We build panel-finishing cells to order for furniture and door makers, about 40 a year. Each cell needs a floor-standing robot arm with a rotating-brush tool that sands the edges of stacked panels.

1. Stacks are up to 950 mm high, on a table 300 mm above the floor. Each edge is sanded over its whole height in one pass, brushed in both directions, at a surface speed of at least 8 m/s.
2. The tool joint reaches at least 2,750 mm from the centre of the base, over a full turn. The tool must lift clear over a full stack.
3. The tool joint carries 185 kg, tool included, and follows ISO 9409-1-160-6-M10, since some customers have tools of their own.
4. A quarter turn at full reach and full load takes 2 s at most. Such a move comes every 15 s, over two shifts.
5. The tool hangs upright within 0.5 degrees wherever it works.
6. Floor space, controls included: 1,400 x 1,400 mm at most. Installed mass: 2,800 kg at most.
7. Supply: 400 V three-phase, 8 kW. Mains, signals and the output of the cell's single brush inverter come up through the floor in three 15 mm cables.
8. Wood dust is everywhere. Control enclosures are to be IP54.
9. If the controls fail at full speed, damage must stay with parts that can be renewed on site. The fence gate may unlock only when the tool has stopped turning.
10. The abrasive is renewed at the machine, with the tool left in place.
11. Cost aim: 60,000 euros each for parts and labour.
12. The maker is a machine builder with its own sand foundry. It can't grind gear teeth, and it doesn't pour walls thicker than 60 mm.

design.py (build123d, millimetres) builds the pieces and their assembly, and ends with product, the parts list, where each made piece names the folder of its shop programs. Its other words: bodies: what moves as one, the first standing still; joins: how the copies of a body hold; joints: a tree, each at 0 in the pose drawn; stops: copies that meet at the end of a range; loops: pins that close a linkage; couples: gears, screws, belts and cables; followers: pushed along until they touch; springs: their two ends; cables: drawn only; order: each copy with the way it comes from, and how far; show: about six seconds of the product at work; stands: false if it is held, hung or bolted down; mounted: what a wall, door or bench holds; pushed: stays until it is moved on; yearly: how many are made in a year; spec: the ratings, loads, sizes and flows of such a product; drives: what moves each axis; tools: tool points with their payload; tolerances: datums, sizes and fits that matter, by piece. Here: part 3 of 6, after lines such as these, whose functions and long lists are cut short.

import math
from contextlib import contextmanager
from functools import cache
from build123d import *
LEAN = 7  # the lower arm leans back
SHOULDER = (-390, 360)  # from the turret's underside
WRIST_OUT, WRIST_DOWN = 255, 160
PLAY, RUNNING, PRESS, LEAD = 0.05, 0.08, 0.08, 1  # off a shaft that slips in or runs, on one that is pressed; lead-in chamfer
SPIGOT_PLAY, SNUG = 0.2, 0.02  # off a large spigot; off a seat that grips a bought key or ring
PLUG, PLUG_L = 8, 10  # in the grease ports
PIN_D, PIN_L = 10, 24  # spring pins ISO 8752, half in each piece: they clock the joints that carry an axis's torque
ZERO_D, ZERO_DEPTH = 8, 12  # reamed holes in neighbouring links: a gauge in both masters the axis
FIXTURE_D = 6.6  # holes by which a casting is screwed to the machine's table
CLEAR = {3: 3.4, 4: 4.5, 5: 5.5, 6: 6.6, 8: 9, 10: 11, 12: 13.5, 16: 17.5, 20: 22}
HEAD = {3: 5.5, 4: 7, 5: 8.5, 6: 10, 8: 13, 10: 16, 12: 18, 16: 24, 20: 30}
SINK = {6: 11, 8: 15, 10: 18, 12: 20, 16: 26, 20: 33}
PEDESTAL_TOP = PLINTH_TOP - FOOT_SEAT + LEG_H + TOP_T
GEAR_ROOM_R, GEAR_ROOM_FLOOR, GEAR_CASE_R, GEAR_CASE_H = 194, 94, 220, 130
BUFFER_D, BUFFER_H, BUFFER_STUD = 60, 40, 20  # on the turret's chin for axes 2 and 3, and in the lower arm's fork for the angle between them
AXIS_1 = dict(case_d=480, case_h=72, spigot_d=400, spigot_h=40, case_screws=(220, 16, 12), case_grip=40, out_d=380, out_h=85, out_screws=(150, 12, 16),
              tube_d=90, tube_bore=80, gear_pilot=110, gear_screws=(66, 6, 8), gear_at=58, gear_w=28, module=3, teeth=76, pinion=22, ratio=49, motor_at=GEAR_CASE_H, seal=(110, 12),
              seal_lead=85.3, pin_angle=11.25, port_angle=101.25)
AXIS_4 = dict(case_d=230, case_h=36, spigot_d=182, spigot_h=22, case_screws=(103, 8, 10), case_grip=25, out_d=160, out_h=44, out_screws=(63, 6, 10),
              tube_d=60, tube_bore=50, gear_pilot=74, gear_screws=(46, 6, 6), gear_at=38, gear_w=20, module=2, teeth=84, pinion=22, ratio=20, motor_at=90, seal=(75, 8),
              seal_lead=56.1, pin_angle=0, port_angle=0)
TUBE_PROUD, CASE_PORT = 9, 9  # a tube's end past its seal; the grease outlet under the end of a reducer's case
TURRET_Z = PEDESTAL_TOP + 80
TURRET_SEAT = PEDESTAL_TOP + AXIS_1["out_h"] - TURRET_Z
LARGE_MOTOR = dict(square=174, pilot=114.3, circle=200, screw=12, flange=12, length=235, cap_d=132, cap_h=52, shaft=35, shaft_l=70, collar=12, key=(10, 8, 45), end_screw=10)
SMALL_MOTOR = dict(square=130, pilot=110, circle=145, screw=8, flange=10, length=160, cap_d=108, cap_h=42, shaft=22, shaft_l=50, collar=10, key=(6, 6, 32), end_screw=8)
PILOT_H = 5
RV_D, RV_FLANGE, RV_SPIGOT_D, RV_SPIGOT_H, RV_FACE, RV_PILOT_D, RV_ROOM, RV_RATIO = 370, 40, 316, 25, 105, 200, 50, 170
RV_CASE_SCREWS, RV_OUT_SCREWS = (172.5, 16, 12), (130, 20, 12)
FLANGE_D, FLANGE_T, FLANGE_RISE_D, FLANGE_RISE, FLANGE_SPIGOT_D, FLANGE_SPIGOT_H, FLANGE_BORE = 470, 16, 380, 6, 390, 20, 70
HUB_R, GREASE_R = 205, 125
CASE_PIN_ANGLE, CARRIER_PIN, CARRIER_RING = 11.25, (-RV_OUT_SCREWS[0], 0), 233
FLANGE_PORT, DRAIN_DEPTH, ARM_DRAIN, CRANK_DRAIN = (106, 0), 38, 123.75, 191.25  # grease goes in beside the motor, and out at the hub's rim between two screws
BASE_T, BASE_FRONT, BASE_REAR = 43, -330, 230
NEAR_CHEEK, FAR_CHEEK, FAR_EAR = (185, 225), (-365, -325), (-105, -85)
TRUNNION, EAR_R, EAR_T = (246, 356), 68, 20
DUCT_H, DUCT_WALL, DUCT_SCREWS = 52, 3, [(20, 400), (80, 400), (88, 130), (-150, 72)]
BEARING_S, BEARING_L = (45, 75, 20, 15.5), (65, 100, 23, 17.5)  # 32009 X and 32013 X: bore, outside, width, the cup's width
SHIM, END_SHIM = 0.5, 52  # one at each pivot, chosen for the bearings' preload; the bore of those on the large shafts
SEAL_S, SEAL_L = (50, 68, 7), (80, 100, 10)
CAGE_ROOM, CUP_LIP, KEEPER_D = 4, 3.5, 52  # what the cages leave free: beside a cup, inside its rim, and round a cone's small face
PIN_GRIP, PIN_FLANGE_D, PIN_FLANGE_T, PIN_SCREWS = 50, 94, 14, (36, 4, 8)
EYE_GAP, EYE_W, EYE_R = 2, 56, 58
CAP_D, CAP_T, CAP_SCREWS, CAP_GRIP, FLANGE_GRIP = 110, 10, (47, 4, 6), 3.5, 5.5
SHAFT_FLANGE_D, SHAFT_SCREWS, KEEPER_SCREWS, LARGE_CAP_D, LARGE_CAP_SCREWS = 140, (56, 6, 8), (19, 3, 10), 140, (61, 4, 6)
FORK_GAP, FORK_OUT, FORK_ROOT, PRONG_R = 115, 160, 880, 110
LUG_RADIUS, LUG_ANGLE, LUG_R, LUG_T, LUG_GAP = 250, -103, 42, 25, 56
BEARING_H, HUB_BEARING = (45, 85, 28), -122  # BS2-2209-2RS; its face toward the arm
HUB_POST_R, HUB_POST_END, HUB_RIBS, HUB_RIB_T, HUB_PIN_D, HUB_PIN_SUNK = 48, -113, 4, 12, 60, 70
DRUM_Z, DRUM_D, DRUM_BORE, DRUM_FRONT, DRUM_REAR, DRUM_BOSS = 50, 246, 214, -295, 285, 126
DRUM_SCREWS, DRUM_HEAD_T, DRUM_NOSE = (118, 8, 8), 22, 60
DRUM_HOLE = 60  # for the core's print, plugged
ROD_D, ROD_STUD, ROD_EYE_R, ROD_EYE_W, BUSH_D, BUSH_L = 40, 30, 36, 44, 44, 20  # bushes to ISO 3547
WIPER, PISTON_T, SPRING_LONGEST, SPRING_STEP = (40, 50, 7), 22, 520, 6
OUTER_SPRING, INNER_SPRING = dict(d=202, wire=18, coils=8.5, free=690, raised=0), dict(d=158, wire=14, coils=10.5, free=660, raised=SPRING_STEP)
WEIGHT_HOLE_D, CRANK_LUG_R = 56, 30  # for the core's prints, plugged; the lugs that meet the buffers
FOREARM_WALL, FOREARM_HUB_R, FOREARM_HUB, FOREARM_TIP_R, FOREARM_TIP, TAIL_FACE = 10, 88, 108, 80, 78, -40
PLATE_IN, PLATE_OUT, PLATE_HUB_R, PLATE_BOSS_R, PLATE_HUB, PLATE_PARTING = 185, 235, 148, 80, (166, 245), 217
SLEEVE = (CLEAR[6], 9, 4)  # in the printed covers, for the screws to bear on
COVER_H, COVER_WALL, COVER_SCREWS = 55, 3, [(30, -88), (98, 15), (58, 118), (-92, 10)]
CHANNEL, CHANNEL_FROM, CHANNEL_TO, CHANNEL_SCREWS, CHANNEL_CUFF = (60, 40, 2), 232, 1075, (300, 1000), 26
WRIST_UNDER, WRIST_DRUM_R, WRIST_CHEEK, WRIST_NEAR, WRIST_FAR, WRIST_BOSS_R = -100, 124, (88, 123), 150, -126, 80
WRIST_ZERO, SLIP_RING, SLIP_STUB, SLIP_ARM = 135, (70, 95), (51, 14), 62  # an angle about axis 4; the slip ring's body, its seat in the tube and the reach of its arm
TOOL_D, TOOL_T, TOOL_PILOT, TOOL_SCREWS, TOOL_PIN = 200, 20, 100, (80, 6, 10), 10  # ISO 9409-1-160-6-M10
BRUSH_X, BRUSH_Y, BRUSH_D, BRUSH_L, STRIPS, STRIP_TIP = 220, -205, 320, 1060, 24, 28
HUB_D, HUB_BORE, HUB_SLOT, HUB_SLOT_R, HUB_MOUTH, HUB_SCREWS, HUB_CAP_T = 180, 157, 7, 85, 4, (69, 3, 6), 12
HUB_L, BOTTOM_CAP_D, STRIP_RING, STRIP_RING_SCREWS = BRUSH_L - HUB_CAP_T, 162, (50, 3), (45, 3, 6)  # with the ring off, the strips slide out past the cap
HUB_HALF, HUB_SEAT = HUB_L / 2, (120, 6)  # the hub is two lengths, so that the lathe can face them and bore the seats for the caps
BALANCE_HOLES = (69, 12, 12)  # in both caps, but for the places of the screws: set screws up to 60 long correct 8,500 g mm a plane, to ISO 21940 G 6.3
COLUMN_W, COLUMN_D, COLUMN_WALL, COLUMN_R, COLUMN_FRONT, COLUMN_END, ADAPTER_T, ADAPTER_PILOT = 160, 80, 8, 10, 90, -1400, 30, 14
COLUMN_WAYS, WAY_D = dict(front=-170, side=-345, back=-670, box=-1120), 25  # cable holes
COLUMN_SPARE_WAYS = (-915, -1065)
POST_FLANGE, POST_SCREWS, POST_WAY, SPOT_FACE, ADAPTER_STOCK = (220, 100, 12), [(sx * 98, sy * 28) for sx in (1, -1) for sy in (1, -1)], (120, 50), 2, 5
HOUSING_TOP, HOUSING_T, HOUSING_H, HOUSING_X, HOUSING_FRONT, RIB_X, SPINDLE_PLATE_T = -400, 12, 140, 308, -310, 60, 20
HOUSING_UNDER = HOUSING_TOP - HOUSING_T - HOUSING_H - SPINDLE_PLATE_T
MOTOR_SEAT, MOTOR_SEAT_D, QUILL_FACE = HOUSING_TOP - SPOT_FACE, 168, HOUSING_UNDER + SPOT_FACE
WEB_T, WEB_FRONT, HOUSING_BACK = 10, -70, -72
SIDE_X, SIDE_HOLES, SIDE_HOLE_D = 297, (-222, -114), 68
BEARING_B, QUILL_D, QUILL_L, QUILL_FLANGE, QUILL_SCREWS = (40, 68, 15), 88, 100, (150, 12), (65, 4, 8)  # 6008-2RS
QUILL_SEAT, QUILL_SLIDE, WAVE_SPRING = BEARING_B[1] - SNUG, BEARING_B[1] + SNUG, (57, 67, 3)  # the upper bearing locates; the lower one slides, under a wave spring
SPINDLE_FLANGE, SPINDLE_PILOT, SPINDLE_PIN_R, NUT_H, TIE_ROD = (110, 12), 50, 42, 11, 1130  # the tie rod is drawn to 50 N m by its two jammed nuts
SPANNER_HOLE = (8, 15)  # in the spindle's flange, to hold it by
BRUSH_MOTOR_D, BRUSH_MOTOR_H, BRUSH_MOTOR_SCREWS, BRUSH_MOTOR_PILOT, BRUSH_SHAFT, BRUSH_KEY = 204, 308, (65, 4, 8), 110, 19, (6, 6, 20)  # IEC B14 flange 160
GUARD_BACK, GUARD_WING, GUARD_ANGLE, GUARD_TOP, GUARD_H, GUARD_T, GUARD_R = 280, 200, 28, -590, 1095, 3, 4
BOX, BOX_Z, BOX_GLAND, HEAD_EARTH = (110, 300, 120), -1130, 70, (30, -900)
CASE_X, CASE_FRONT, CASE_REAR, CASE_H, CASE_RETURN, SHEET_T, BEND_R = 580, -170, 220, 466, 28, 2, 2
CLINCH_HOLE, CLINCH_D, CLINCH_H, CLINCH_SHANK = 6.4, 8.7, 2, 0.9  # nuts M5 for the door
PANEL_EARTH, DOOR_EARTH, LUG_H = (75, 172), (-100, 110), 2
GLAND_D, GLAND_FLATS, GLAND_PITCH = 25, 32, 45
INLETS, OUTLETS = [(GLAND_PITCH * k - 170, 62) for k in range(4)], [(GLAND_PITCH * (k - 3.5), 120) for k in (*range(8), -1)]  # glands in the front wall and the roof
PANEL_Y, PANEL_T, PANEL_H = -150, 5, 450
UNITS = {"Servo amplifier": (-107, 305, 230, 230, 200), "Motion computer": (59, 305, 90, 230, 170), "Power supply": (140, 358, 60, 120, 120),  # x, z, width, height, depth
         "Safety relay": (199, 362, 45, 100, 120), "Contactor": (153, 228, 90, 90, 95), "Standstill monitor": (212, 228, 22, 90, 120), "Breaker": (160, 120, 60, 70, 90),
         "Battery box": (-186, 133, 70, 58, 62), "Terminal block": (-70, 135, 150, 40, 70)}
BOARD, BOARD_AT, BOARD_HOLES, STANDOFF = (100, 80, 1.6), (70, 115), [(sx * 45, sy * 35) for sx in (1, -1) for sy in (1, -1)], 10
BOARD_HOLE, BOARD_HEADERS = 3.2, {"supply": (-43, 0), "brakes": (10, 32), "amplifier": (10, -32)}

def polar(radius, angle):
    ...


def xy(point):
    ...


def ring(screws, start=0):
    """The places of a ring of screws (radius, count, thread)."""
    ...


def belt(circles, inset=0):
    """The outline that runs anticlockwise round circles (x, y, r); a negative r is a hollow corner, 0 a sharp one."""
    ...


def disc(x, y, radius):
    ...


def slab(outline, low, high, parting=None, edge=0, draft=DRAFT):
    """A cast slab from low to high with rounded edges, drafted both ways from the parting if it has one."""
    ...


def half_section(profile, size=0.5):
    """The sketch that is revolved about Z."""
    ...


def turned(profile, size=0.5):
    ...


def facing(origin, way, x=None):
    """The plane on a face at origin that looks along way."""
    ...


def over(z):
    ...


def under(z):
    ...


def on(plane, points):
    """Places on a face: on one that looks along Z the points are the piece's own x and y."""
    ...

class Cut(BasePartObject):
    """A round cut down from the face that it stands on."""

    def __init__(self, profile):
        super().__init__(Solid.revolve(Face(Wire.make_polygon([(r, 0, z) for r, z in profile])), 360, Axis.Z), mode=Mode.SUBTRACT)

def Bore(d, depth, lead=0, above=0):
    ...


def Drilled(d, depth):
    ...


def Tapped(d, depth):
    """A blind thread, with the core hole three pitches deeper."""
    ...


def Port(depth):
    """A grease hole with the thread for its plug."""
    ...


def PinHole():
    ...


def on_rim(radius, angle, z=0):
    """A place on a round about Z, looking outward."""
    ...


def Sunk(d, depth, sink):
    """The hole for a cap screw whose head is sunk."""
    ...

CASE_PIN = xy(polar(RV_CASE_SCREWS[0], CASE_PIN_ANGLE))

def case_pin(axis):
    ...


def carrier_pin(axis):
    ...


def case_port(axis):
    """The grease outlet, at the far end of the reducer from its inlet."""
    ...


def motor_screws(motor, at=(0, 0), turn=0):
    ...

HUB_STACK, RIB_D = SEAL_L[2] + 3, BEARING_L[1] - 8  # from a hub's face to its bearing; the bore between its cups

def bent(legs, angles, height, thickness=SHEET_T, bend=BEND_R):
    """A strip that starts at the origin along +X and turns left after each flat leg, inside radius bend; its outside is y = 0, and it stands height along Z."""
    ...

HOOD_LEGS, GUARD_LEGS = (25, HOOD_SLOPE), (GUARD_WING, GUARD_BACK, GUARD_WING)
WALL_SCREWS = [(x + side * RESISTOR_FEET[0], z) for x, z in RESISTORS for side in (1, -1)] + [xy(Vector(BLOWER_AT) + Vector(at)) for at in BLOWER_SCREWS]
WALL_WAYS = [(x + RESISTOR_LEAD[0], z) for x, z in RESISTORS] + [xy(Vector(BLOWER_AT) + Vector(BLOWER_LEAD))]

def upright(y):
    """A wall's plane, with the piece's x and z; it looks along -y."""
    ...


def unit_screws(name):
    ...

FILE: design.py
def make_controller_panel():
    with BuildPart() as panel:
        with BuildSketch():
            with Locations((0, SHEET_T)):
                Rectangle(CASE_X - 2 * SHEET_T, PANEL_H, align=(Align.CENTER, Align.MIN))
            with Locations(((INLETS[0][0] + INLETS[-1][0]) / 2, INLETS[0][1] - 4)):  # for the cables that come in
                RectangleRounded(4 * GLAND_PITCH + 4, 54, 8, mode=Mode.SUBTRACT)
            with Locations(*WALL_SCREWS, *WALL_WAYS):  # for the screws and leads of resistors and blower
                Circle(9, mode=Mode.SUBTRACT)
        extrude(amount=PANEL_T)
        with on(over(PANEL_T), [PANEL_EARTH, *(p for name in UNITS for p in unit_screws(name))]):
            Bore(5, PANEL_T)
        with on(over(PANEL_T), [Vector(BOARD_AT) + Vector(p) for p in BOARD_HOLES]):
            Bore(4.2, PANEL_T)
    return panel.part


def make_brake_board():
    with BuildPart() as board:
        with BuildSketch():
            Rectangle(*BOARD[:2])
            with Locations(*BOARD_HOLES):
                Circle(BOARD_HOLE / 2, mode=Mode.SUBTRACT)
        extrude(amount=BOARD[2])
    return board.part


# ======== Printed covers
def cover_posts(part, points, height):
    """Wells down which the cover's screws go."""
    with BuildPart() as cover:
        add(part)
        with on(over(height), points):
            Bore(SINK[6] + 2, height - SLEEVE[2])
            Bore(SLEEVE[1], height)
    return cover.part


def make_cable_duct():
    """z = 0 on the turret's cheek."""
    outline = [(-180, 72, 16), (72, 72, 16), (92, 100, 16), (92, 318, 16), (83, 403, 12), (17, 403, 12), (20, 318, 16), (-26, 152, -30), (-180, 106, 16)]
    with BuildPart() as duct:
        add(slab(belt(outline), 0, DUCT_H, 0, 9))
        add(slab(belt(outline, DUCT_WALL), 0, DUCT_H - DUCT_WALL, 0, 6), mode=Mode.SUBTRACT)
        for x, y in DUCT_SCREWS:
            add(slab(disc(x, y, 9.5), 0, DUCT_H - 1))
        add(slab(belt([(21, 365, 2), (80, 365, 2), (80, 383, 2), (21, 383, 2)]), DUCT_H - 1, DUCT_H + 3, None, 1))  # a band across its neck
        with Locations((50, 415, 0)):  # way for the hose
            Box(38, 20, 84, mode=Mode.SUBTRACT)
    return cover_posts(duct.part, DUCT_SCREWS, DUCT_H)


def make_elbow_cover():
    """z = 0 on the elbow plate."""
    outline = [(-16, -14, 105), (24, 36, 98), (28, 200, 48), (-42, 200, 48)]
    with BuildPart() as cover:
        loft([belt(outline), Pos(14, 0, COVER_H) * belt(outline, 18)], ruled=True)
        fillet(cover.edges().group_by(Axis.Z)[-1], 6)
        shell = cover.part
        loft([belt(outline, COVER_WALL + 0.5), Pos(13, 0, COVER_H - COVER_WALL) * belt(outline, 21)], ruled=True, mode=Mode.SUBTRACT)
        for x, y in COVER_SCREWS:
            add(slab(disc(x, y, 9.5), 0, COVER_H - 1) & shell)
        with Locations((104, 72, 0)):  # way for the brush cable
            Box(50, 36, 64, mode=Mode.SUBTRACT)
    return cover_posts(cover.part, COVER_SCREWS, COVER_H)


def make_cable_channel():
    """On the rear rod: X along it, z = 0 on its face."""
    width, height, wall = CHANNEL
    with BuildPart() as channel:
        with BuildSketch(Plane.YZ.offset(CHANNEL_FROM)):
            with Locations((0, height / 2)):
                RectangleRounded(width, height, 4)
                RectangleRounded(width - 2 * wall, height - 2 * wall, 4 - wall, mode=Mode.SUBTRACT)
        extrude(amount=CHANNEL_TO - CHANNEL_FROM)
        with on(over(height), [(x, 0) for x in CHANNEL_SCREWS]):
            Bore(SINK[6], 2 * wall)
            Bore(CLEAR[6], height)
    return channel.part


# ======== Turned pieces: outlines (r, z)
def tube_profile(bore, outside, length):
    return [(bore / 2, 0), (outside / 2, 0), (outside / 2, length), (bore / 2, length)]


def shaft_profile(flange_d, steps):
    """A flange under z = 0, then steps (diameter, end)."""
    profile, start = [(0, -PIN_FLANGE_T), (flange_d / 2, -PIN_FLANGE_T, LEAD), (flange_d / 2, 0)], 0
    for d, end in steps:
        profile, start = profile + [(d / 2, start), (d / 2, end, LEAD)], end
    return profile + [(0, start)]


def cap_profile(bearing, d, spigot, thickness, room):
    """z = 0 on the link; the spigot enters the bearings' bore."""
    radius = (bearing[1] - PLAY) / 2
    inner = bearing[1] / 2 - CUP_LIP
    return [(inner, -spigot), (radius, -spigot), (radius, 0), (d / 2, 0), (d / 2, thickness, 1.5), (0, thickness), (0, room), (inner, room)]


BEARINGS_FROM = EYE_GAP + SEAL_S[2] + CAGE_ROOM  # of a small pivot
BEARINGS_TO = BEARINGS_FROM + 2 * BEARING_S[2]
PLATE_MIDDLE, PLATE_HALF = sum(PLATE_HUB) / 2, (PLATE_HUB[1] - PLATE_HUB[0]) / 2
ELBOW_END, WRIST_END = PLATE_HUB[1] - HUB_STACK, WRIST_FAR - 1
ROD_LINE = Vector(TRUNNION) - Vector(SHOULDER) - polar(LUG_RADIUS, 90 - LEAN + LUG_ANGLE)  # from the lugs' pin to the trunnions
ROD_SHORTEST = round((Vector(TRUNNION) - Vector(SHOULDER)).length) - LUG_RADIUS
SPRING_SEAT, ROD_NECK = DRUM_FRONT + 6, 58
ROD_L = ROD_SHORTEST + SPRING_SEAT + SPRING_LONGEST - ROD_NECK
SPRING_FITTED = ROD_NECK + ROD_L - ROD_LINE.length - SPRING_SEAT
KEEPER_T, LARGE_KEEPER_T = 5, 8
HUB_PIN_END, CAP_SPIGOT = HUB_POST_END - HUB_BEARING + BEARING_H[2] - 0.5, (HUB_SEAT[0] - PLAY) / 2
SPINDLE_SHOULDER = QUILL_FACE - QUILL_FLANGE[1]  # under the lower bearing
SPINDLE_END = MOTOR_SEAT - 42 - SPINDLE_SHOULDER


def cable_tube_profile(axis, seat, length, socket=None):
    """z = 0 under the collar; the seat is pressed in. The seal goes on over a cone of 20 degrees, DIN 3760; socket: a bore in that end."""
    d, bore, tip = axis["tube_d"], axis["tube_bore"] / 2, axis["seal_lead"]
    end = [(bore, socket[1] + 1 - length, 0), (socket[0] / 2, socket[1] + 1 - length), (socket[0] / 2, -length)] if socket else [(bore, -length, 1.5)]
    cone = round((d - tip) / 2 / math.tan(math.radians(20)), 1)
    return [*end, (tip / 2, -length), (d / 2, cone - length), (d / 2, -seat), ((d + 2 + PRESS) / 2, -seat), ((d + 2 + PRESS) / 2, 0), (d / 2 + 4, 0), (d / 2 + 4, 4), (bore, 4, 1.5)]


def spring_spigot(spring):
    return spring["d"] / 2 - spring["wire"] - 1

def pinion_profile(axis, motor):
    module, top = axis["module"], axis["motor_at"] - axis["gear_at"]
    tip, hub, low = module * (axis["pinion"] + 2) / 2, module * (axis["pinion"] - 4) / 2, top - axis["gear_w"] - 2
    return [(motor["shaft"] / 2, motor["collar"]), (hub, motor["collar"]), (hub, low), (tip, low, 0), (tip, top, 0), (motor["shaft"] / 2, top)]


def gear_profile(axis):
    bore, tip = axis["gear_pilot"] / 2, axis["module"] * (axis["teeth"] + 2) / 2
    recess, floor = axis["gear_screws"][0] + axis["gear_screws"][2], 10 - axis["gear_w"]  # for the screws' heads
    return [(bore, floor), (recess, floor), (recess, -axis["gear_w"]), (tip, -axis["gear_w"], 0), (tip, 0, 0), (bore, 0)]


PROFILES = {
    "pivot pin": shaft_profile(PIN_FLANGE_D, [(SEAL_S[0] - PLAY, PIN_GRIP + BEARINGS_FROM), (BEARING_S[0], PIN_GRIP + BEARINGS_TO - 0.5)]),
    "elbow shaft": shaft_profile(SHAFT_FLANGE_D, [(SEAL_L[0] - PLAY, FORK_OUT - FOREARM_HUB + HUB_STACK), (BEARING_L[0], FORK_OUT + ELBOW_END - SHIM)]),
    "wrist shaft": shaft_profile(SHAFT_FLANGE_D, [(SEAL_L[0] - PLAY, WRIST_NEAR - FOREARM_TIP + HUB_STACK), (BEARING_L[0], WRIST_NEAR - WRIST_END - SHIM)]),
    "trunnion pin": shaft_profile(PIN_FLANGE_D, [(SEAL_S[0] - PLAY, NEAR_CHEEK[0] + EAR_T - DRUM_Z - DRUM_BOSS - 0.3), (ROD_D - RUNNING, EAR_T + 27)]),
    "rod pin": [(0, -4), (38, -4), (38, 0), ((ROD_D - RUNNING) / 2, 0), ((ROD_D - RUNNING) / 2, 101, LEAD), (0, 101)],
    "pivot cap": cap_profile(BEARING_S, CAP_D, EYE_GAP + EYE_W - BEARINGS_TO - SHIM, CAP_T, 7),
    "elbow cap": cap_profile(BEARING_L, LARGE_CAP_D, 6, 18, 8),
    "keeper": tube_profile(CLEAR[10], KEEPER_D, KEEPER_T),
    "hub pin": [(0, -HUB_PIN_SUNK), ((HUB_PIN_D + PRESS) / 2, -HUB_PIN_SUNK, LEAD), ((HUB_PIN_D + PRESS) / 2, 0), (HUB_PIN_D / 2 + 4, 0), (HUB_PIN_D / 2 + 4, 3), (KEEPER_D / 2, 3), (KEEPER_D / 2, HUB_POST_END - HUB_BEARING),
                (BEARING_H[0] / 2, HUB_POST_END - HUB_BEARING), (BEARING_H[0] / 2, HUB_PIN_END, LEAD), (0, HUB_PIN_END)],
    "large keeper": [(0, 0), (41, 0), (41, LARGE_KEEPER_T), (0, LARGE_KEEPER_T)],
    "elbow sleeve": tube_profile(BEARING_L[0] + PLAY, SEAL_L[0] - PLAY, PLATE_HUB[0] - FOREARM_HUB + 2 * HUB_STACK),
    "wrist sleeve": tube_profile(BEARING_L[0] + PLAY, SEAL_L[0] - PLAY, -WRIST_END - FOREARM_TIP + HUB_STACK),
    "balancer head": [(WIPER[1] / 2, -DRUM_HEAD_T), (DRUM_D / 2 + 5, -DRUM_HEAD_T, LEAD), (DRUM_D / 2 + 5, 0), ((DRUM_BORE + 4 - SPIGOT_PLAY) / 2, 0), ((DRUM_BORE + 4 - SPIGOT_PLAY) / 2, 6),
                      (spring_spigot(OUTER_SPRING), 6), (spring_spigot(OUTER_SPRING), 6 + SPRING_STEP, LEAD), (spring_spigot(INNER_SPRING), 6 + SPRING_STEP), (spring_spigot(INNER_SPRING), 22, 2),
                      (36, 22), (36, DRUM_NOSE, LEAD), (BUSH_D / 2, DRUM_NOSE), (BUSH_D / 2, WIPER[2] - DRUM_HEAD_T), (WIPER[1] / 2, WIPER[2] - DRUM_HEAD_T)],
    "balancer rod": [(0, -ROD_STUD), (10, -ROD_STUD, 1.5), (10, -5, 1.5), (8, -5, 0), (8, 0), ((ROD_D - RUNNING) / 2, 0, LEAD), ((ROD_D - RUNNING) / 2, ROD_L - 8, LEAD), (0, ROD_L - 8)],
    "balancer piston": [(ROD_D / 2, -16), (spring_spigot(INNER_SPRING), -16, 2), (spring_spigot(INNER_SPRING), -SPRING_STEP), (spring_spigot(OUTER_SPRING), -SPRING_STEP, LEAD), (spring_spigot(OUTER_SPRING), 0),
                        (OUTER_SPRING["d"] / 2 + 1, 0), (OUTER_SPRING["d"] / 2 + 1, PISTON_T - 8), (CLEAR[20] / 2, PISTON_T - 8), (CLEAR[20] / 2, -8), (ROD_D / 2, -8)],
    "turret tube": cable_tube_profile(AXIS_1, BASE_T - TURRET_SEAT, TURRET_Z + BASE_T - PEDESTAL_TOP + GEAR_CASE_H + TUBE_PROUD),
    "wrist tube": cable_tube_profile(AXIS_4, 10, WRIST_DOWN + WRIST_UNDER - 6 + AXIS_4["motor_at"] + TUBE_PROUD, SLIP_STUB),
    "turret gear": gear_profile(AXIS_1), "wrist gear": gear_profile(AXIS_4),
    "turret pinion": pinion_profile(AXIS_1, LARGE_MOTOR), "wrist pinion": pinion_profile(AXIS_4, SMALL_MOTOR),
    "tool flange": [(AXIS_4["out_d"] / 2, -TOOL_T), (TOOL_D / 2, -TOOL_T), (TOOL_D / 2, 0, LEAD), (TOOL_PILOT / 2, 0), (TOOL_PILOT / 2, -6), (AXIS_4["tube_d"] / 2 + 1, -6),
                    (AXIS_4["tube_d"] / 2 + 1, 4 - TOOL_T), (AXIS_4["out_d"] / 2, 4 - TOOL_T)],
    "centring ring": tube_profile(76, TOOL_PILOT - PLAY, ADAPTER_PILOT + 5),  # bonded into the adapter with retaining compound, 1 clear of the floor of the flange's recess
    "quill": [(QUILL_SLIDE / 2, 0), (QUILL_FLANGE[0] / 2, 0), (QUILL_FLANGE[0] / 2, QUILL_FLANGE[1]), ((QUILL_D - PLAY) / 2, QUILL_FLANGE[1]), ((QUILL_D - PLAY) / 2, QUILL_L, LEAD), (QUILL_SEAT / 2, QUILL_L),
              (QUILL_SEAT / 2, QUILL_L - BEARING_B[2]), (30, QUILL_L - BEARING_B[2]), (30, BEARING_B[2] + WAVE_SPRING[2]), (QUILL_SLIDE / 2, BEARING_B[2] + WAVE_SPRING[2])],
    "spindle spacer": tube_profile(BEARING_B[0] + 0.3, 47, QUILL_L - 2 * BEARING_B[2]),
    "spindle": [(0, -24), ((SPINDLE_PILOT - PLAY) / 2, -24, LEAD), ((SPINDLE_PILOT - PLAY) / 2, -16), (SPINDLE_FLANGE[0] / 2, -16), (SPINDLE_FLANGE[0] / 2, -4), (24, -4), (24, 0), (BEARING_B[0] / 2, 0),
                (BEARING_B[0] / 2, QUILL_L - 3, 0), (18.8, QUILL_L - 3), (18.8, QUILL_L + 1), (20, QUILL_L + 1, 0), (20, QUILL_L + NUT_H + 1, LEAD), (BRUSH_SHAFT / 2, QUILL_L + NUT_H + 1), (BRUSH_SHAFT / 2, SPINDLE_END), (0, SPINDLE_END)],
    "top cap": [(CLEAR[16] / 2, -HUB_CAP_T - 5), (CAP_SPIGOT, -HUB_CAP_T - 5, LEAD), (CAP_SPIGOT, -HUB_CAP_T), (HUB_D / 2, -HUB_CAP_T), (HUB_D / 2, 0), (SPINDLE_PILOT / 2, 0), (SPINDLE_PILOT / 2, -9), (CLEAR[16] / 2, -9)],
    "bottom cap": [(CLEAR[16] / 2, -HUB_CAP_T - 5), (CAP_SPIGOT, -HUB_CAP_T - 5, LEAD), (CAP_SPIGOT, -HUB_CAP_T), (BOTTOM_CAP_D / 2, -HUB_CAP_T), (BOTTOM_CAP_D / 2, 0), (CLEAR[16] / 2, 0)],
}


def make_turned(name):
    with BuildPart() as part:
        revolve(half_section(PROFILES[name]), Axis.Z)
    return part.part


def end_of(name):
    return max(point[1] for point in PROFILES[name])


def make_flanged_pin(name, screws, keeper):
    """keeper: the ring of screws in its end, if it has one."""
    with BuildPart() as pin:
        revolve(half_section(PROFILES[name]), Axis.Z)
        with on(under(-PIN_FLANGE_T), ring(screws, 180 / screws[1] if screws[1] == 4 else 0)):
            Sunk(screws[2], PIN_FLANGE_T, PIN_FLANGE_T - FLANGE_GRIP)
        if keeper:
            with on(over(end_of(name)), ring(keeper)):
                Tapped(keeper[2], 22)
        if keeper and keeper[0]:
            with on(over(end_of(name)), [(0, 0)]):  # for the tailstock's centre
                Cut([(0, -4), (2.3, 0), (0, 0)])
    return pin.part


def make_rod_pin():
    with BuildPart() as pin:
        revolve(half_section(PROFILES["rod pin"]), Axis.Z)
        with on(over(0), ring((30, 2), 90)):
            Bore(CLEAR[6], 4)
        with on(over(end_of("rod pin")), [(0, 0)]):
            Drilled(ZERO_D, ZERO_DEPTH)
    return pin.part


def make_hub_pin():
    with BuildPart() as pin:
        revolve(half_section(PROFILES["hub pin"]), Axis.Z)
        with on(over(HUB_PIN_END), [(0, 0)]):
            Tapped(10, 23)
    return pin.part


def make_cap(name, screws):
    with BuildPart() as cap:
        revolve(half_section(PROFILES[name]), Axis.Z)
        with on(over(end_of(name)), ring(screws, 45)):
            Sunk(screws[2], end_of(name), end_of(name) - CAP_GRIP)
        if name == "elbow cap":  # for grease
            with on(over(end_of(name)), [(0, 0)]):
                Bore(PLUG, end_of(name))
    return cap.part


def make_large_keeper():
    with BuildPart() as keeper:
        revolve(half_section(PROFILES["large keeper"]), Axis.Z)
        with on(over(LARGE_KEEPER_T), ring(KEEPER_SCREWS)):
            Bore(CLEAR[10], LARGE_KEEPER_T)
    return keeper.part


def make_balancer_head():
    with BuildPart() as head:
        revolve(half_section(PROFILES["balancer head"]), Axis.Z)
        with on(under(-DRUM_HEAD_T), ring(DRUM_SCREWS, 22.5)):
            Sunk(DRUM_SCREWS[2], DRUM_HEAD_T, 9)
    return head.part


def make_balancer_rod():
    with BuildPart() as rod:
        revolve(half_section(PROFILES["balancer rod"]), Axis.Z)
        with on(over(end_of("balancer rod")), [(0, 0)]):
            Tapped(20, 42)
    return rod.part


ROD_EYE = [(0, 0, ROD_EYE_R), (ROD_NECK - 4, -20, 4), (ROD_NECK - 4, 20, 4)]


def make_rod_eye():
    with BuildPart() as eye:
        extrude(belt(ROD_EYE), ROD_EYE_W / 2, both=True)
        with on(over(ROD_EYE_W / 2), [(0, 0)]):
            Bore(BUSH_D, ROD_EYE_W, LEAD)
        with on(Plane.YZ.offset(ROD_NECK), [(0, 0)]):
            Bore(20, ROD_NECK)
    return eye.part


def make_balancer_spring(sizes):
    with BuildPart() as spring:
        revolve(half_section(tube_profile(sizes["d"] - 2 * sizes["wire"], sizes["d"], SPRING_FITTED - 2 * sizes["raised"]), 0), Axis.Z)
    return spring.part


BACKLASH = 0.1


def gear_outline(module, teeth):
    """Involute teeth of 20 degrees, one of them on +X."""
    pitch, angle = module * teeth / 2, math.radians(20)
    base, root, tip = pitch * math.cos(angle), pitch - 1.25 * module, pitch + module
    involute = lambda r: math.tan(a := math.acos(min(base / r, 1))) - a
    half = lambda r: math.degrees((math.pi * module / 2 - BACKLASH) / (2 * pitch) + involute(pitch) - involute(r))
    low = max(base, root)
    edges = []
    for k in range(teeth):
        at = 360 * k / teeth
        for side in (-1, 1):
            edges.append(Edge.make_three_point_arc(*(polar(r, at + side * half(r)) for r in (low, (low + tip) / 2, tip))))
            if low > root:
                edges.append(Edge.make_line(polar(root, at + side * half(low)), polar(low, at + side * half(low))))
        edges.append(Edge.make_line(polar(tip, at - half(tip)), polar(tip, at + half(tip))))
        edges.append(Edge.make_line(polar(root, at + half(low)), polar(root, at + 360 / teeth - half(low))))
    return Face(Wire(edges))


def keyway_top(shaft, key):
    """How far from the axis a hub's keyway reaches, DIN 6885."""
    return shaft / 2 + {10: 3.3, 6: 2.8}[key[0]]


def make_centre_gear(name, axis):
    with BuildPart() as gear:
        revolve(half_section(PROFILES[name]), Axis.Z)
        extrude(gear_outline(axis["module"], axis["teeth"]), 100, both=True, mode=Mode.INTERSECT)
        with on(Plane.XY, ring(axis["gear_screws"])):
            Bore(CLEAR[axis["gear_screws"][2]], axis["gear_w"])
    return gear.part


def make_pinion(name, axis, motor):
    with BuildPart() as pinion:
        revolve(half_section(PROFILES[name]), Axis.Z)
        extrude(gear_outline(axis["module"], axis["pinion"]), 100, both=True, mode=Mode.INTERSECT)
        Box(keyway_top(motor["shaft"], motor["key"]), motor["key"][0], 200, align=(Align.MIN, Align.CENTER, Align.CENTER), mode=Mode.SUBTRACT)
    return pinion.part


def make_tool_flange():
    """z = 0 on its face, +z to the tool. ISO 9409-1-160-6-M10."""
    with BuildPart() as flange:
        revolve(half_section(PROFILES["tool flange"]), Axis.Z)
        with on(Plane.XY, ring(AXIS_4["out_screws"], 30)):
            Sunk(10, TOOL_T, 10.5)
        with on(Plane.XY, ring(TOOL_SCREWS)):
            Tapped(10, 16)
        with on(Plane.XY, [TOOL_DOWEL]):
            Drilled(TOOL_PIN, 11)
        with on(Plane.XY, [carrier_pin(AXIS_4)]):
            Bore(PIN_D, TOOL_T)
        with Locations(on_rim(TOOL_D / 2, 270, -TOOL_T / 2)):
            Drilled(ZERO_D, ZERO_DEPTH)
        with on(Plane.XY, TOOL_FIXTURE):
            Bore(FIXTURE_D, TOOL_T)
    return flange.part


# ======== Brush head
TOOL_DOWEL, TOOL_FIXTURE = xy(polar(TOOL_SCREWS[0], 90)), ring((92, 2), 30)
BRUSHES = [(side * BRUSH_X, BRUSH_Y) for side in (1, -1)]


def around(points, screws, start=0):
    return [xy(Vector(p) + Vector(q)) for p in points for q in ring(screws, start)]


def adapter_outline():
    rear = COLUMN_FRONT + COLUMN_D
    with BuildSketch() as sketch:
        add(belt([(0, 0, TOOL_D / 2), (COLUMN_W / 2 + 4, rear + 4, 12), (-COLUMN_W / 2 - 4, rear + 4, 12)]))
    return sketch.sketch


def make_adapter():
    """z = 0 underneath."""
    with BuildPart() as adapter:
        extrude(adapter_outline(), ADAPTER_T)
        with on(over(ADAPTER_T), [(0, 0)]):
            Bore(TOOL_PILOT, ADAPTER_PILOT, LEAD)
            Bore(76, ADAPTER_T)
        with on(over(ADAPTER_T), ring(TOOL_SCREWS)):
            Bore(CLEAR[10], ADAPTER_T)
        with on(over(ADAPTER_T), [(TOOL_DOWEL[0], -TOOL_DOWEL[1])]):
            Bore(TOOL_PIN, ADAPTER_T)
    return adapter.part


BOX_SCREWS = [(0, BOX_Z + side * (BOX[1] / 2 + 10)) for side in (1, -1)]


def column_section():
    with BuildSketch() as sketch:
        RectangleRounded(COLUMN_W, COLUMN_D, COLUMN_R)
        RectangleRounded(COLUMN_W - 2 * COLUMN_WALL, COLUMN_D - 2 * COLUMN_WALL, COLUMN_R - COLUMN_WALL, mode=Mode.SUBTRACT)
    return sketch.sketch


COLUMN_FOOT, POST_TOP, COLUMN_MIDDLE = HOUSING_UNDER + SPINDLE_PLATE_T, HOUSING_UNDER - POST_FLANGE[2], COLUMN_FRONT + COLUMN_D / 2


def make_column():
    """In the head's own x and z; y = 0 in its middle."""
    with BuildPart() as column:
        extrude(over(COLUMN_FOOT) * column_section(), -COLUMN_FOOT - ADAPTER_T)
        with on(upright(-COLUMN_D / 2), [(0, COLUMN_WAYS["front"])]):
            Bore(WAY_D, 2 * COLUMN_WALL)
        with on(Plane.YZ.offset(COLUMN_W / 2), [(0, COLUMN_WAYS["side"])]):
            Bore(WAY_D, COLUMN_W)
    return column.part


def make_guard_post():
    """It continues the column."""
    with BuildPart() as post:
        extrude(over(COLUMN_END) * column_section(), POST_TOP - COLUMN_END)
        with on(upright(COLUMN_D / 2 - COLUMN_WALL), [(0, COLUMN_WAYS["back"]), (0, COLUMN_WAYS["box"])]):
            Bore(WAY_D, COLUMN_WALL)
        with on(upright(COLUMN_D / 2 - COLUMN_WALL), [*BOX_SCREWS, HEAD_EARTH]):
            Bore(5, COLUMN_WALL)
        with on(Plane.YZ.offset(COLUMN_W / 2), [(0, z) for z in COLUMN_SPARE_WAYS]):
            Bore(WAY_D, COLUMN_WALL)
    return post.part


def make_post_flange():
    with BuildPart() as flange:
        with BuildSketch():
            RectangleRounded(*POST_FLANGE[:2], 10)
            SlotOverall(*POST_WAY, mode=Mode.SUBTRACT)
        extrude(amount=POST_FLANGE[2])
        with on(over(POST_FLANGE[2]), POST_SCREWS):
            Bore(CLEAR[10], POST_FLANGE[2])
    return flange.part


def make_head_web():
    """From the adapter to the motor plate, over a rib. X is the head's y."""
    with BuildPart() as web:
        with BuildSketch():
            with Locations((WEB_FRONT, 0)):
                Rectangle(COLUMN_FRONT - WEB_FRONT, -HOUSING_TOP - ADAPTER_T, align=(Align.MIN, Align.MIN))
        extrude(amount=WEB_T)
    return web.part


def housing_outline(front):
    """It reaches back to both sides of the column."""
    half, rear = POST_FLANGE[0] / 2, COLUMN_MIDDLE + POST_FLANGE[1] / 2
    side = [(HOUSING_X - 10, front + 10, 10), (HOUSING_X - 10, 0, 10), (half + 20, COLUMN_FRONT + 10, -20), (half - 10, rear - 10, 10)]
    with BuildSketch() as sketch:
        add(belt(side + [(-x, y, r) for x, y, r in side[::-1]]))
    return sketch.sketch


def make_motor_plate():
    with BuildPart() as part:
        extrude(housing_outline(HOUSING_FRONT), HOUSING_T)
        with BuildSketch():
            with Locations((0, COLUMN_FRONT + COLUMN_D)):
                RectangleRounded(COLUMN_W + 1, 2 * COLUMN_D, COLUMN_R - 2)
        extrude(amount=HOUSING_T, mode=Mode.SUBTRACT)
        with on(over(HOUSING_T), BRUSHES):
            Bore(MOTOR_SEAT_D, SPOT_FACE)
        with on(over(HOUSING_T - SPOT_FACE), BRUSHES):
            Bore(BRUSH_MOTOR_PILOT, HOUSING_T, LEAD)
        with on(over(HOUSING_T), around(BRUSHES, BRUSH_MOTOR_SCREWS, 45)):
            Bore(CLEAR[8], HOUSING_T)
    return part.part


def make_spindle_plate():
    with BuildPart() as part:
        extrude(housing_outline(HOUSING_FRONT + 22), SPINDLE_PLATE_T)
        with BuildSketch():
            with Locations((0, COLUMN_MIDDLE)):
                SlotOverall(*POST_WAY)
        extrude(amount=SPINDLE_PLATE_T, mode=Mode.SUBTRACT)
        with on(under(0), BRUSHES):
            Bore(QUILL_FLANGE[0] + 4, SPOT_FACE)
        with on(under(SPOT_FACE), BRUSHES):
            Bore(QUILL_D, SPINDLE_PLATE_T, LEAD)
        with on(over(SPINDLE_PLATE_T), around(BRUSHES, QUILL_SCREWS)):
            Bore(QUILL_SCREWS[2], SPINDLE_PLATE_T)
        with on(over(SPINDLE_PLATE_T), [(x, COLUMN_MIDDLE + y) for x, y in POST_SCREWS]):
            Bore(10, SPINDLE_PLATE_T)
        with on(over(SPINDLE_PLATE_T), around(BRUSHES, BRUSH_MOTOR_SCREWS, 45)):  # the driver's way to the motor screws
            Bore(16, SPINDLE_PLATE_T)
    return part.part


def make_housing_side():
    """X is the head's y; Y up from the spindle plate."""
    with BuildPart() as side:
        with BuildSketch():
            Polygon((HOUSING_FRONT + 35, 0), (HOUSING_BACK + HOUSING_T / 2, 0), (-5, 77), (-5, HOUSING_H), (HOUSING_FRONT + 15, HOUSING_H), align=None)
            with Locations(*[(y, HOUSING_H - 58) for y in SIDE_HOLES]):
                Circle(SIDE_HOLE_D / 2, mode=Mode.SUBTRACT)
        extrude(amount=HOUSING_T)
    return side.part


def make_housing_rib():
    with BuildPart() as rib:
        with BuildSketch():
            Polygon((-230, 0), (COLUMN_FRONT, 0), (COLUMN_FRONT, HOUSING_H), (-250, HOUSING_H), align=None)
            with Locations((5, HOUSING_H / 2)):
                Circle(SIDE_HOLE_D / 2, mode=Mode.SUBTRACT)
        extrude(amount=HOUSING_T)
    return rib.part


def make_housing_back():
    """It closes the box round a spindle, from rib to side."""
    with BuildPart() as back:
        with BuildSketch():
            Rectangle(SIDE_X - RIB_X - HOUSING_T, HOUSING_H, align=(Align.CENTER, Align.MIN))
        extrude(amount=HOUSING_T)
    return back.part


def make_brush_guard():
    with BuildPart() as guard:
        add(bent(GUARD_LEGS, (GUARD_ANGLE,) * 2, GUARD_H, GUARD_T, GUARD_R))
    return guard.part


def make_quill():
    with BuildPart() as quill:
        revolve(half_section(PROFILES["quill"]), Axis.Z)
        with on(under(0), ring(QUILL_SCREWS)):
            Bore(CLEAR[8], QUILL_FLANGE[1])
    return quill.part


def key_floor(shaft, key):
    """How far from the axis a shaft's keyway ends, DIN 6885."""
    return shaft / 2 - {10: 5, 6: 3.5}[key[0]]


def key_seat(shaft, key, z):
    """The plane on which a key lies, on +X, with its length along Z."""
    return Plane((key_floor(shaft, key), 0, z), (0, 0, 1), (1, 0, 0))


SPINDLE_KEY = SPINDLE_END - 14


def make_spindle():
    with BuildPart() as spindle:
        revolve(half_section(PROFILES["spindle"]), Axis.Z)
        with on(under(-24), [(0, 0)]):
            Tapped(16, 30)
        with on(under(-16), [(SPINDLE_PIN_R, 0)]):
            Bore(10, SPINDLE_FLANGE[1])
        with Locations(on_rim(SPINDLE_FLANGE[0] / 2, 180, -10)):
            Drilled(*SPANNER_HOLE)
        with BuildSketch(key_seat(BRUSH_SHAFT, BRUSH_KEY, SPINDLE_KEY)):
            SlotOverall(BRUSH_KEY[2], BRUSH_KEY[0] - SNUG)
        extrude(amount=10, mode=Mode.SUBTRACT)
    return spindle.part


def make_hub_cap(name):
    with BuildPart() as cap:
        revolve(half_section(PROFILES[name]), Axis.Z)
        with on(Plane.XY, ring(HUB_SCREWS)):
            Sunk(HUB_SCREWS[2], HUB_CAP_T, HUB_SCREWS[2] + 0.5)
        with on(Plane.XY, [at for k, at in enumerate(ring(BALANCE_HOLES)) if k % (BALANCE_HOLES[1] // HUB_SCREWS[1])]):
            Bore(BALANCE_HOLES[2], HUB_CAP_T)
        if name == "top cap":
            with on(Plane.XY, [(SPINDLE_PIN_R, 0)]):  # blind, so that the driving pin can't drop
                Drilled(10.2, 12.5)
        else:
            with on(Plane.XY, ring(STRIP_RING_SCREWS)):
                Bore(STRIP_RING_SCREWS[2], HUB_CAP_T + 5)
    return cap.part


def make_strip_ring():
    with BuildPart() as part:
        with BuildSketch():
            Circle(HUB_D / 2)
            Circle(STRIP_RING[0] / 2, mode=Mode.SUBTRACT)
            with Locations(*ring(STRIP_RING_SCREWS)):
                Circle(CLEAR[STRIP_RING_SCREWS[2]] / 2, mode=Mode.SUBTRACT)
        extrude(amount=STRIP_RING[1])
    return part.part


def hub_section():
    with BuildSketch() as sketch:
        Circle(HUB_D / 2)
        Circle(HUB_BORE / 2, mode=Mode.SUBTRACT)
        with PolarLocations(HUB_SCREWS[0] + 1, HUB_SCREWS[1]):
            Circle(11)
        fillet(sketch.vertices().filter_by(lambda v: abs(math.hypot(v.X, v.Y) - HUB_BORE / 2) < 0.01 and 5 < math.degrees(math.atan2(v.Y, v.X)) % 120 < 115), 3)
        with PolarLocations(HUB_SLOT_R, STRIPS, 180 / STRIPS):
            Circle(HUB_SLOT / 2, mode=Mode.SUBTRACT)
            Rectangle(10, HUB_MOUTH, align=(Align.MIN, Align.CENTER), mode=Mode.SUBTRACT)
    return sketch.sketch


def make_brush_hub():
    """One of its two lengths: z = 0 where they meet."""
    with BuildPart() as hub:
        extrude(hub_section(), HUB_HALF)
        with on(over(HUB_HALF), [(0, 0)]):
            Bore(*HUB_SEAT)
        with on(over(HUB_HALF), ring(HUB_SCREWS)):
            Tapped(HUB_SCREWS[2], 18)
        with on(under(0), ring(HUB_SCREWS)):
            Drilled(10, 13)
    return hub.part


# ======== Bought: fasteners, bearings and seals
def make_screw(d, length, head="cap"):
    """ISO 4762 (cap), ISO 7380 (button) or ISO 4017 (hex)."""
    shank = [(0, -length), (d / 2 - 0.6 * min(d / 6, 1), -length), (d / 2, 0.6 * min(d / 6, 1) - length), (d / 2, 0)]
    top = {"cap": [(HEAD[d] / 2, 0), (HEAD[d] / 2, 0.9 * d), (0.44 * HEAD[d], d), (0, d)], "hex": [(0, 0)],
           "button": [(0.875 * d, 0), (0.875 * d, 0.1 * d), (0.7 * d, 0.36 * d), (0.36 * d, 0.55 * d), (0, 0.55 * d)]}[head]
    with BuildPart() as screw:
        revolve(half_section(shank + top, 0), Axis.Z)
        with BuildSketch(over(top[-1][1])):
            RegularPolygon({"cap": 0.42, "button": 0.3, "hex": 0.75}[head] * d, 6, major_radius=False)
        extrude(amount={"cap": -0.55, "button": -0.32, "hex": 0.625}[head] * d, mode=Mode.ADD if head == "hex" else Mode.SUBTRACT)
    return screw.part


def make_set_screw(d, length):
    with BuildPart() as screw:
        revolve(half_section([(0, -length), (d / 2, -length, 0.6), (d / 2, 0, 0), (0, 0)]), Axis.Z)
        with BuildSketch():
            RegularPolygon(d / 4, 6, major_radius=False)
        extrude(amount=-0.4 * d, mode=Mode.SUBTRACT)
    return screw.part


def make_nut(d, height):
    """ISO 4032."""
    with BuildPart() as nut:
        with BuildSketch():
            RegularPolygon(max(0.75 * d, 4), 6, major_radius=False)
            Circle(d / 2, mode=Mode.SUBTRACT)
        extrude(amount=height)
    return nut.part


def make_clinch_nut():
    return turned([(2.5, -CLINCH_SHANK), (CLINCH_HOLE / 2, -CLINCH_SHANK), (CLINCH_HOLE / 2, 0), (CLINCH_D / 2, 0), (CLINCH_D / 2, CLINCH_H), (2.5, CLINCH_H)], 0)


def make_lock_nut():
    """KMK 8: it locks itself on the thread."""
    with BuildPart() as nut:
        revolve(half_section([(20, 0), (24, 0), (29, 3), (29, NUT_H), (20, NUT_H)], 0), Axis.Z)
        with PolarLocations(29, 4):
            Box(5, 6, 30, mode=Mode.SUBTRACT)
    return nut.part


def make_ring(bore, outside, length, edge=0):
    return turned(tube_profile(bore, outside, length), edge)


def make_pin(d, low, high):
    return turned([(0, low), (d / 2, low), (d / 2, high), (0, high)], LEAD)


def make_spring_pin():
    """Its slit is left out."""
    return turned(tube_profile(0.6 * PIN_D, PIN_D, PIN_L), 0.8)


def make_buffer():
    """Rubber on a steel plate with a stud; z = 0 on its seat."""
    return turned([(0, -BUFFER_STUD), (6, -BUFFER_STUD, 1), (6, 0), (BUFFER_D / 2, 0), (BUFFER_D / 2, BUFFER_H, 3), (0, BUFFER_H)], 0)


def make_key(key):
    with BuildPart() as part:
        with BuildSketch():
            SlotOverall(key[2], key[0])
        extrude(amount=key[1])
    return part.part


def make_race(bearing, outer):
    """The cone or the cup of a tapered roller bearing, the cone's large face at z = 0."""
    inside, outside, width, front = bearing[0] / 2, bearing[1] / 2, bearing[2], bearing[2] - bearing[3]
    low, high = (inside + (outside - inside) * part for part in (0.6, 0.35))
    if outer:
        return turned([(low + (high - low) * front / width + 0.05, front, 0), (outside, front), (outside, width), (high + 0.05, width, 0)], 0.6)
    return turned([(inside, 0), (low, 0, 0), (high, width, 0), (inside, width)], 0.6)


def make_ball_race(bearing, outer):
    """A ring of a ball bearing."""
    inside, outside, width = bearing[0] / 2, bearing[1] / 2, bearing[2]
    land, pitch, ball = inside + (outside - inside) / 3, (inside + outside) / 2, 0.28 * (outside - inside)
    with BuildPart() as race:
        revolve(half_section([(land + 0.05, 0, 0), (outside, 0), (outside, width), (land + 0.05, width, 0)] if outer else [(inside, 0), (land, 0, 0), (land, width, 0), (inside, width)], 0.6), Axis.Z)
        with Locations((0, 0, width / 2)):
            Torus(pitch, ball + 0.05 * outer, mode=Mode.SUBTRACT if outer else Mode.ADD)
    return race.part


def make_spherical_race(bearing, outer):
    """A ring of a spherical roller bearing."""
    inside, outside, width = bearing[0] / 2, bearing[1] / 2, bearing[2]
    with BuildPart() as race:
        revolve(half_section(tube_profile(2 * inside + 10 * outer, 2 * outside, width), 0.6), Axis.Z)
        with Locations((0, 0, width / 2)):
            Sphere(0.9 * outside + 0.03 * outer, mode=Mode.SUBTRACT if outer else Mode.INTERSECT)
    return race.part


def make_seal(bore, outside, width):
    """A rotary lip seal, DIN 3760."""
    r, R = bore / 2, outside / 2
    return turned([(r, 0), (R, 0), (R, width), (R - 2, width), (R - 2, 2), (r + 2, 2), (r + 2, width - 2), (r, width - 2)], 0)


def make_o_ring(bore, cord):
    with BuildPart() as part:
        Torus((bore + cord) / 2, cord / 2)
    return part.part


def make_blanking_plug():
    """Of rubber, 1 larger than its hole."""
    radius = (DRUM_HOLE + 1) / 2
    return turned([(0, 0), (radius - 5, 0), (radius - 5, -12), (radius, -12, 1.5), (radius, 0), (radius + 3, 0), (radius + 3, 2), (0, 2)])


def make_core_plug():
    """A rubber cup, 1 larger than its hole."""
    radius = (WEIGHT_HOLE_D + 1) / 2
    return turned([(0, 0), (radius, 0, 1), (radius, 10), (radius - 4, 10), (radius - 4, 3), (0, 3)], 0)


# ======== Bought
def motor_sizes(motor):
    """The radius of the room in the case, of the air gap, and where stator and brake begin and end."""
    room, length = motor["square"] / 2 - 7, motor["length"]
    return room, round(0.64 * room), (-0.65 * length, -0.14 * length), (-0.93 * length, -0.76 * length)

def motor_plugs(motor):
    """Where the power and the encoder lead end."""
    return (0, -motor["square"] / 2 - 26, -0.8 * motor["length"]), (0, -motor["cap_d"] / 2 - 20, -motor["length"] - motor["cap_h"] / 2)


def make_motor_case(motor):
    square, length, (room, _, _, _) = motor["square"], motor["length"], motor_sizes(motor)
    with BuildPart() as case:
        with BuildSketch():
            RectangleRounded(square, square, 0.1 * square)
        extrude(amount=-motor["flange"])
        with BuildSketch():
            RegularPolygon(square / 2 - 1, 8, major_radius=False, rotation=22.5)
            with Locations(*motor_screws(motor)):
                Circle(HEAD[motor["screw"]] / 2 + 3, mode=Mode.SUBTRACT)
        extrude(amount=-length)
        revolve(half_section([(0, 0), ((motor["pilot"] - PLAY) / 2, 0), ((motor["pilot"] - PLAY) / 2, PILOT_H), (0, PILOT_H)]), Axis.Z)
        extrude(facing(motor_plugs(motor)[0], (0, 1, 0)) * disc(0, 0, 18), 30)  # keyed socket with its plug
        revolve(half_section([(0, -length - 1), (10.05, -length - 1), (10.05, 8 - length), (room, 8 - length), (room, -16), (motor["shaft"] / 2 + 3.55, -16), (motor["shaft"] / 2 + 3.55, 10), (0, 10)], 0), Axis.Z, mode=Mode.SUBTRACT)
        revolve(half_section(tube_profile(motor["pilot"] + 6, motor["pilot"] + 12, -1.6)[::-1], 0), Axis.Z, mode=Mode.SUBTRACT)  # for its O-ring
        with on(Plane.XY, motor_screws(motor)):
            Bore(CLEAR[motor["screw"]], motor["flange"])
    return case.part


def make_motor_stator(motor):
    room, gap, (low, high), _ = motor_sizes(motor)
    return turned([(gap + 4, low - 14), (room - 6, low - 14), (room - 6, low), (room, low), (room, high), (room - 6, high), (room - 6, high + 5), (gap + 4, high + 5), (gap + 4, high), (gap + 0.5, high), (gap + 0.5, low), (gap + 4, low)], 0)


def key_height(motor):
    return (motor["shaft_l"] + motor["collar"]) / 2


def make_motor_rotor(motor):
    _, gap, (low, high), _ = motor_sizes(motor)
    shaft, collar, end = motor["shaft"] / 2, motor["shaft"] / 2 + 3.5, -motor["length"] - 18
    with BuildPart() as rotor:
        revolve(half_section([(0, end), (10, end), (10, 8.1 - motor["length"]), (collar, 8.1 - motor["length"]), (collar, low), (gap - 0.5, low), (gap - 0.5, high), (collar + 4, high), (collar + 4, -16.1), (collar, -16.1),
                              (collar, motor["collar"]), (shaft, motor["collar"]), (shaft, motor["shaft_l"], LEAD), (0, motor["shaft_l"])], 0), Axis.Z)
        with BuildSketch(key_seat(motor["shaft"], motor["key"], key_height(motor))):
            SlotOverall(motor["key"][2], motor["key"][0] - SNUG)
        extrude(amount=10, mode=Mode.SUBTRACT)
        with on(over(motor["shaft_l"]), [(0, 0)]):
            Tapped(motor["end_screw"], 22)
    return rotor.part


def make_motor_brake(motor):
    room, _, _, (low, high) = motor_sizes(motor)
    inside = motor["shaft"] / 2 + 4
    return turned([(inside, low), (room, low), (room, high - 8), (room - 10, high - 8), (room - 10, high), (inside, high)], 0)


def make_motor_encoder(motor):
    low = -motor["length"]
    return turned([(0, low - 28), (34, low - 28), (34, low), (10.1, low), (10.1, low - 19), (0, low - 19)], 0)


def make_motor_cap(motor):
    radius, top = motor["cap_d"] / 2, -motor["length"]
    end = top - motor["cap_h"]
    with BuildPart() as cap:
        with BuildSketch(over(top)):
            RegularPolygon(radius, 8, major_radius=False, rotation=22.5)
        extrude(amount=8 - motor["cap_h"], taper=3)
        fillet(cap.edges().group_by(Axis.Z)[0], 8)
        with BuildSketch(over(end + 8)):
            RectangleRounded(0.9 * radius, 0.7 * radius, 6)
        extrude(amount=-8)
        extrude(facing(motor_plugs(motor)[1], (0, 1, 0)) * disc(0, 0, 11), 26)  # keyed socket with its plug
        with on(over(top), [(0, 0)]):
            Bore(2 * radius - 22, 30)
    return cap.part


def make_shoulder_case():
    spigot = (RV_SPIGOT_D - PLAY) / 2
    with BuildPart() as case:
        revolve(half_section([(13, -44), (13, -47), (143, -47), (143, -RV_SPIGOT_H), (spigot, -RV_SPIGOT_H, LEAD), (spigot, -15), (spigot - 2.4, -15), (spigot - 2.4, -11), (spigot, -11), (spigot, 0), (RV_D / 2, 0), (RV_D / 2, RV_FLANGE, LEAD),
                              (158, RV_FLANGE), (158, 88, LEAD), (150.1, 88), (150.1, 70), (140, 70), (140, -7.9), (148, -7.9), (148, -22.5), (140, -22.5), (140, -44)], 0), Axis.Z)
        with on(over(-44), ring((GREASE_R, 2), 90)):  # grease passes its end cover
            Bore(16, 3)
        with on(over(RV_FLANGE), ring(RV_CASE_SCREWS)):
            Bore(CLEAR[12], RV_FLANGE)
        with on(under(0), [CASE_PIN]):
            PinHole()
    return case.part


def make_shoulder_carrier():
    groove = (CARRIER_RING - 1) / 2
    with BuildPart() as carrier:
        revolve(half_section([(15.1, -22), (147.9, -22), (147.9, -8), (139.9, -8), (139.9, 70.1), (150, 70.1), (150, RV_FACE, LEAD), (groove + 4, RV_FACE), (groove + 4, RV_FACE - 2.4), (groove, RV_FACE - 2.4), (groove, RV_FACE),
                              (RV_PILOT_D / 2, RV_FACE, LEAD), (RV_PILOT_D / 2, RV_FACE - 8), (29, RV_FACE - 8), (29, 59.9), (15.1, 59.9)], 0), Axis.Z)
        for x, y in ring((63, 3), 90):  # the three spur gears on their crankshafts
            add(slab(disc(x, y, 14), -42, -22))
            add(slab(disc(x, y, 50), -38, -26))
        with on(over(RV_FACE - 8), ring((63, 3), 90)):
            Bore(40, 10)
        with on(over(RV_FACE), ring(RV_OUT_SCREWS, 9)):
            Tapped(12, 23)
        with on(over(RV_FACE), [CARRIER_PIN]):
            PinHole()
        with on(over(RV_FACE), [(FLANGE_PORT[0] - 2, 0)]):  # the grease passes under the flange's pilot
            Bore(16, 8)
    return carrier.part


MOTOR_ON_RV = RV_FACE + FLANGE_SPIGOT_H + FLANGE_T + FLANGE_RISE


def make_shoulder_input():
    shaft, top = LARGE_MOTOR["shaft"], MOTOR_ON_RV - LARGE_MOTOR["collar"]
    with BuildPart() as gear:
        revolve(half_section([(5.5, -29), (8.5, -29), (8.5, -46), (12.5, -46), (12.5, -23), (15, -23), (15, 60), (28, 60), (28, top), (shaft / 2, top, LEAD), (shaft / 2, top - 62), (5.5, top - 62)], 0), Axis.Z)
        with Locations((0, 0, top)):
            Box(keyway_top(shaft, LARGE_MOTOR["key"]), LARGE_MOTOR["key"][0], 60, align=(Align.MAX, Align.CENTER, Align.MAX), mode=Mode.SUBTRACT)
    return gear.part


def make_hollow_case(axis):
    spigot, low, race, out = (axis["spigot_d"] - PLAY) / 2, -axis["spigot_h"], axis["out_d"] / 2 - 8, axis["out_d"] / 2 + 0.1
    with BuildPart() as case:
        revolve(half_section([(race, low + 10.1), (out, low + 10.1), (out, low), (spigot, low, LEAD), (spigot, -13), (spigot - 2.4, -13), (spigot - 2.4, -9), (spigot, -9), (spigot, 0), (axis["case_d"] / 2, 0), (axis["case_d"] / 2, axis["case_h"], 2),
                              (out, axis["case_h"]), (out, axis["case_h"] - 14), (race, axis["case_h"] - 14)], 0), Axis.Z)
        with on(over(axis["case_h"]), ring(axis["case_screws"], 0 if axis is AXIS_1 else 22.5)):
            Sunk(axis["case_screws"][2], axis["case_h"], axis["case_h"] - axis["case_grip"])
        with on(under(0), [case_pin(axis)]):
            PinHole()
        with Locations(case_port(axis)):
            Port(axis["case_d"] / 2 - out + 1)
    return case.part


def make_hollow_carrier(axis):
    race, bore, step = axis["out_d"] / 2 - 8.1, axis["tube_d"] / 2 + 1.5, axis["case_h"] - 13.9
    with BuildPart() as carrier:
        revolve(half_section([(bore + 10.1, 2 - axis["spigot_h"]), (race + 8, 2 - axis["spigot_h"]), (race + 8, 10 - axis["spigot_h"]), (race, 10 - axis["spigot_h"]), (race, step), ((axis["out_d"] - PLAY) / 2, step), ((axis["out_d"] - PLAY) / 2, axis["out_h"], LEAD),
                              (bore, axis["out_h"]), (bore, 10.1), (bore + 14.1, 10.1), (bore + 14.1, 1.9), (bore + 10.1, 1.9)], 0), Axis.Z)
        with Locations((0, 0, axis["out_h"] - 2.4)):  # for the O-ring that closes the grease room round the tube
            add(make_ring(axis["tube_d"] + 15, axis["tube_d"] + 23, 2.4), mode=Mode.SUBTRACT)
        with on(over(axis["out_h"]), ring(axis["out_screws"], 15 if axis is AXIS_1 else 30)):
            Tapped(axis["out_screws"][2], 25 if axis is AXIS_1 else 22)
        with on(over(axis["out_h"]), [carrier_pin(axis)]):
            PinHole()
    return carrier.part


def make_hollow_input(axis):
    bore, face, pilot, top = axis["tube_d"] / 2 + 1.5, -axis["gear_at"], (axis["gear_pilot"] - PLAY) / 2, 1.9 - axis["spigot_h"]
    with BuildPart() as sleeve:
        revolve(half_section([(bore, face - 6), (pilot, face - 6, 0.5), (pilot, face), (axis["gear_screws"][0] + 9, face), (axis["gear_screws"][0] + 9, top), (bore + 10, top), (bore + 10, 2), (bore + 14, 2), (bore + 14, 10), (bore, 10)], 0), Axis.Z)
        with on(under(face), ring(axis["gear_screws"])):
            Bore(axis["gear_screws"][2], 16)
    return sleeve.part


# ======== Bought: brush head
TERMINAL_BOX = (45, 112, 108)  # out from the fins, wide, high


def make_brush_motor():
    """z = 0 on its flange, the body above; the terminal box is on +X."""
    radius, cowl = BRUSH_MOTOR_D / 2, BRUSH_MOTOR_H - 78
    with BuildPart() as motor:
        revolve(half_section([(13.1, -3.5), ((BRUSH_MOTOR_PILOT - PLAY) / 2, -3.5, 0.5), ((BRUSH_MOTOR_PILOT - PLAY) / 2, 0), (82, 0), (82, 24), (radius - 6, 32), (radius - 6, 46), (radius - 15, 48), (radius - 15, cowl),
                              (0, cowl), (0, 200), (50.1, 200), (50.1, 60), (13.1, 60)], 0), Axis.Z)
        with BuildSketch(over(50)):
            with PolarLocations(radius - 10, 28):
                Rectangle(16, 4)
        extrude(amount=cowl - 50)
        with Locations((radius + TERMINAL_BOX[0] / 2 - 15, 0, 110)):
            Box(TERMINAL_BOX[0] + 30, *TERMINAL_BOX[1:])
        fillet(motor.faces().sort_by(Axis.X)[-1].edges(), 8)
        for side in (1, -1):  # cable glands
            extrude(facing((radius + 15, side * TERMINAL_BOX[1] / 2, 120), (0, side, 0)) * disc(0, 0, 12), 18)
        with on(under(0), ring(BRUSH_MOTOR_SCREWS, 45)):
            Tapped(8, 18)
    return motor.part
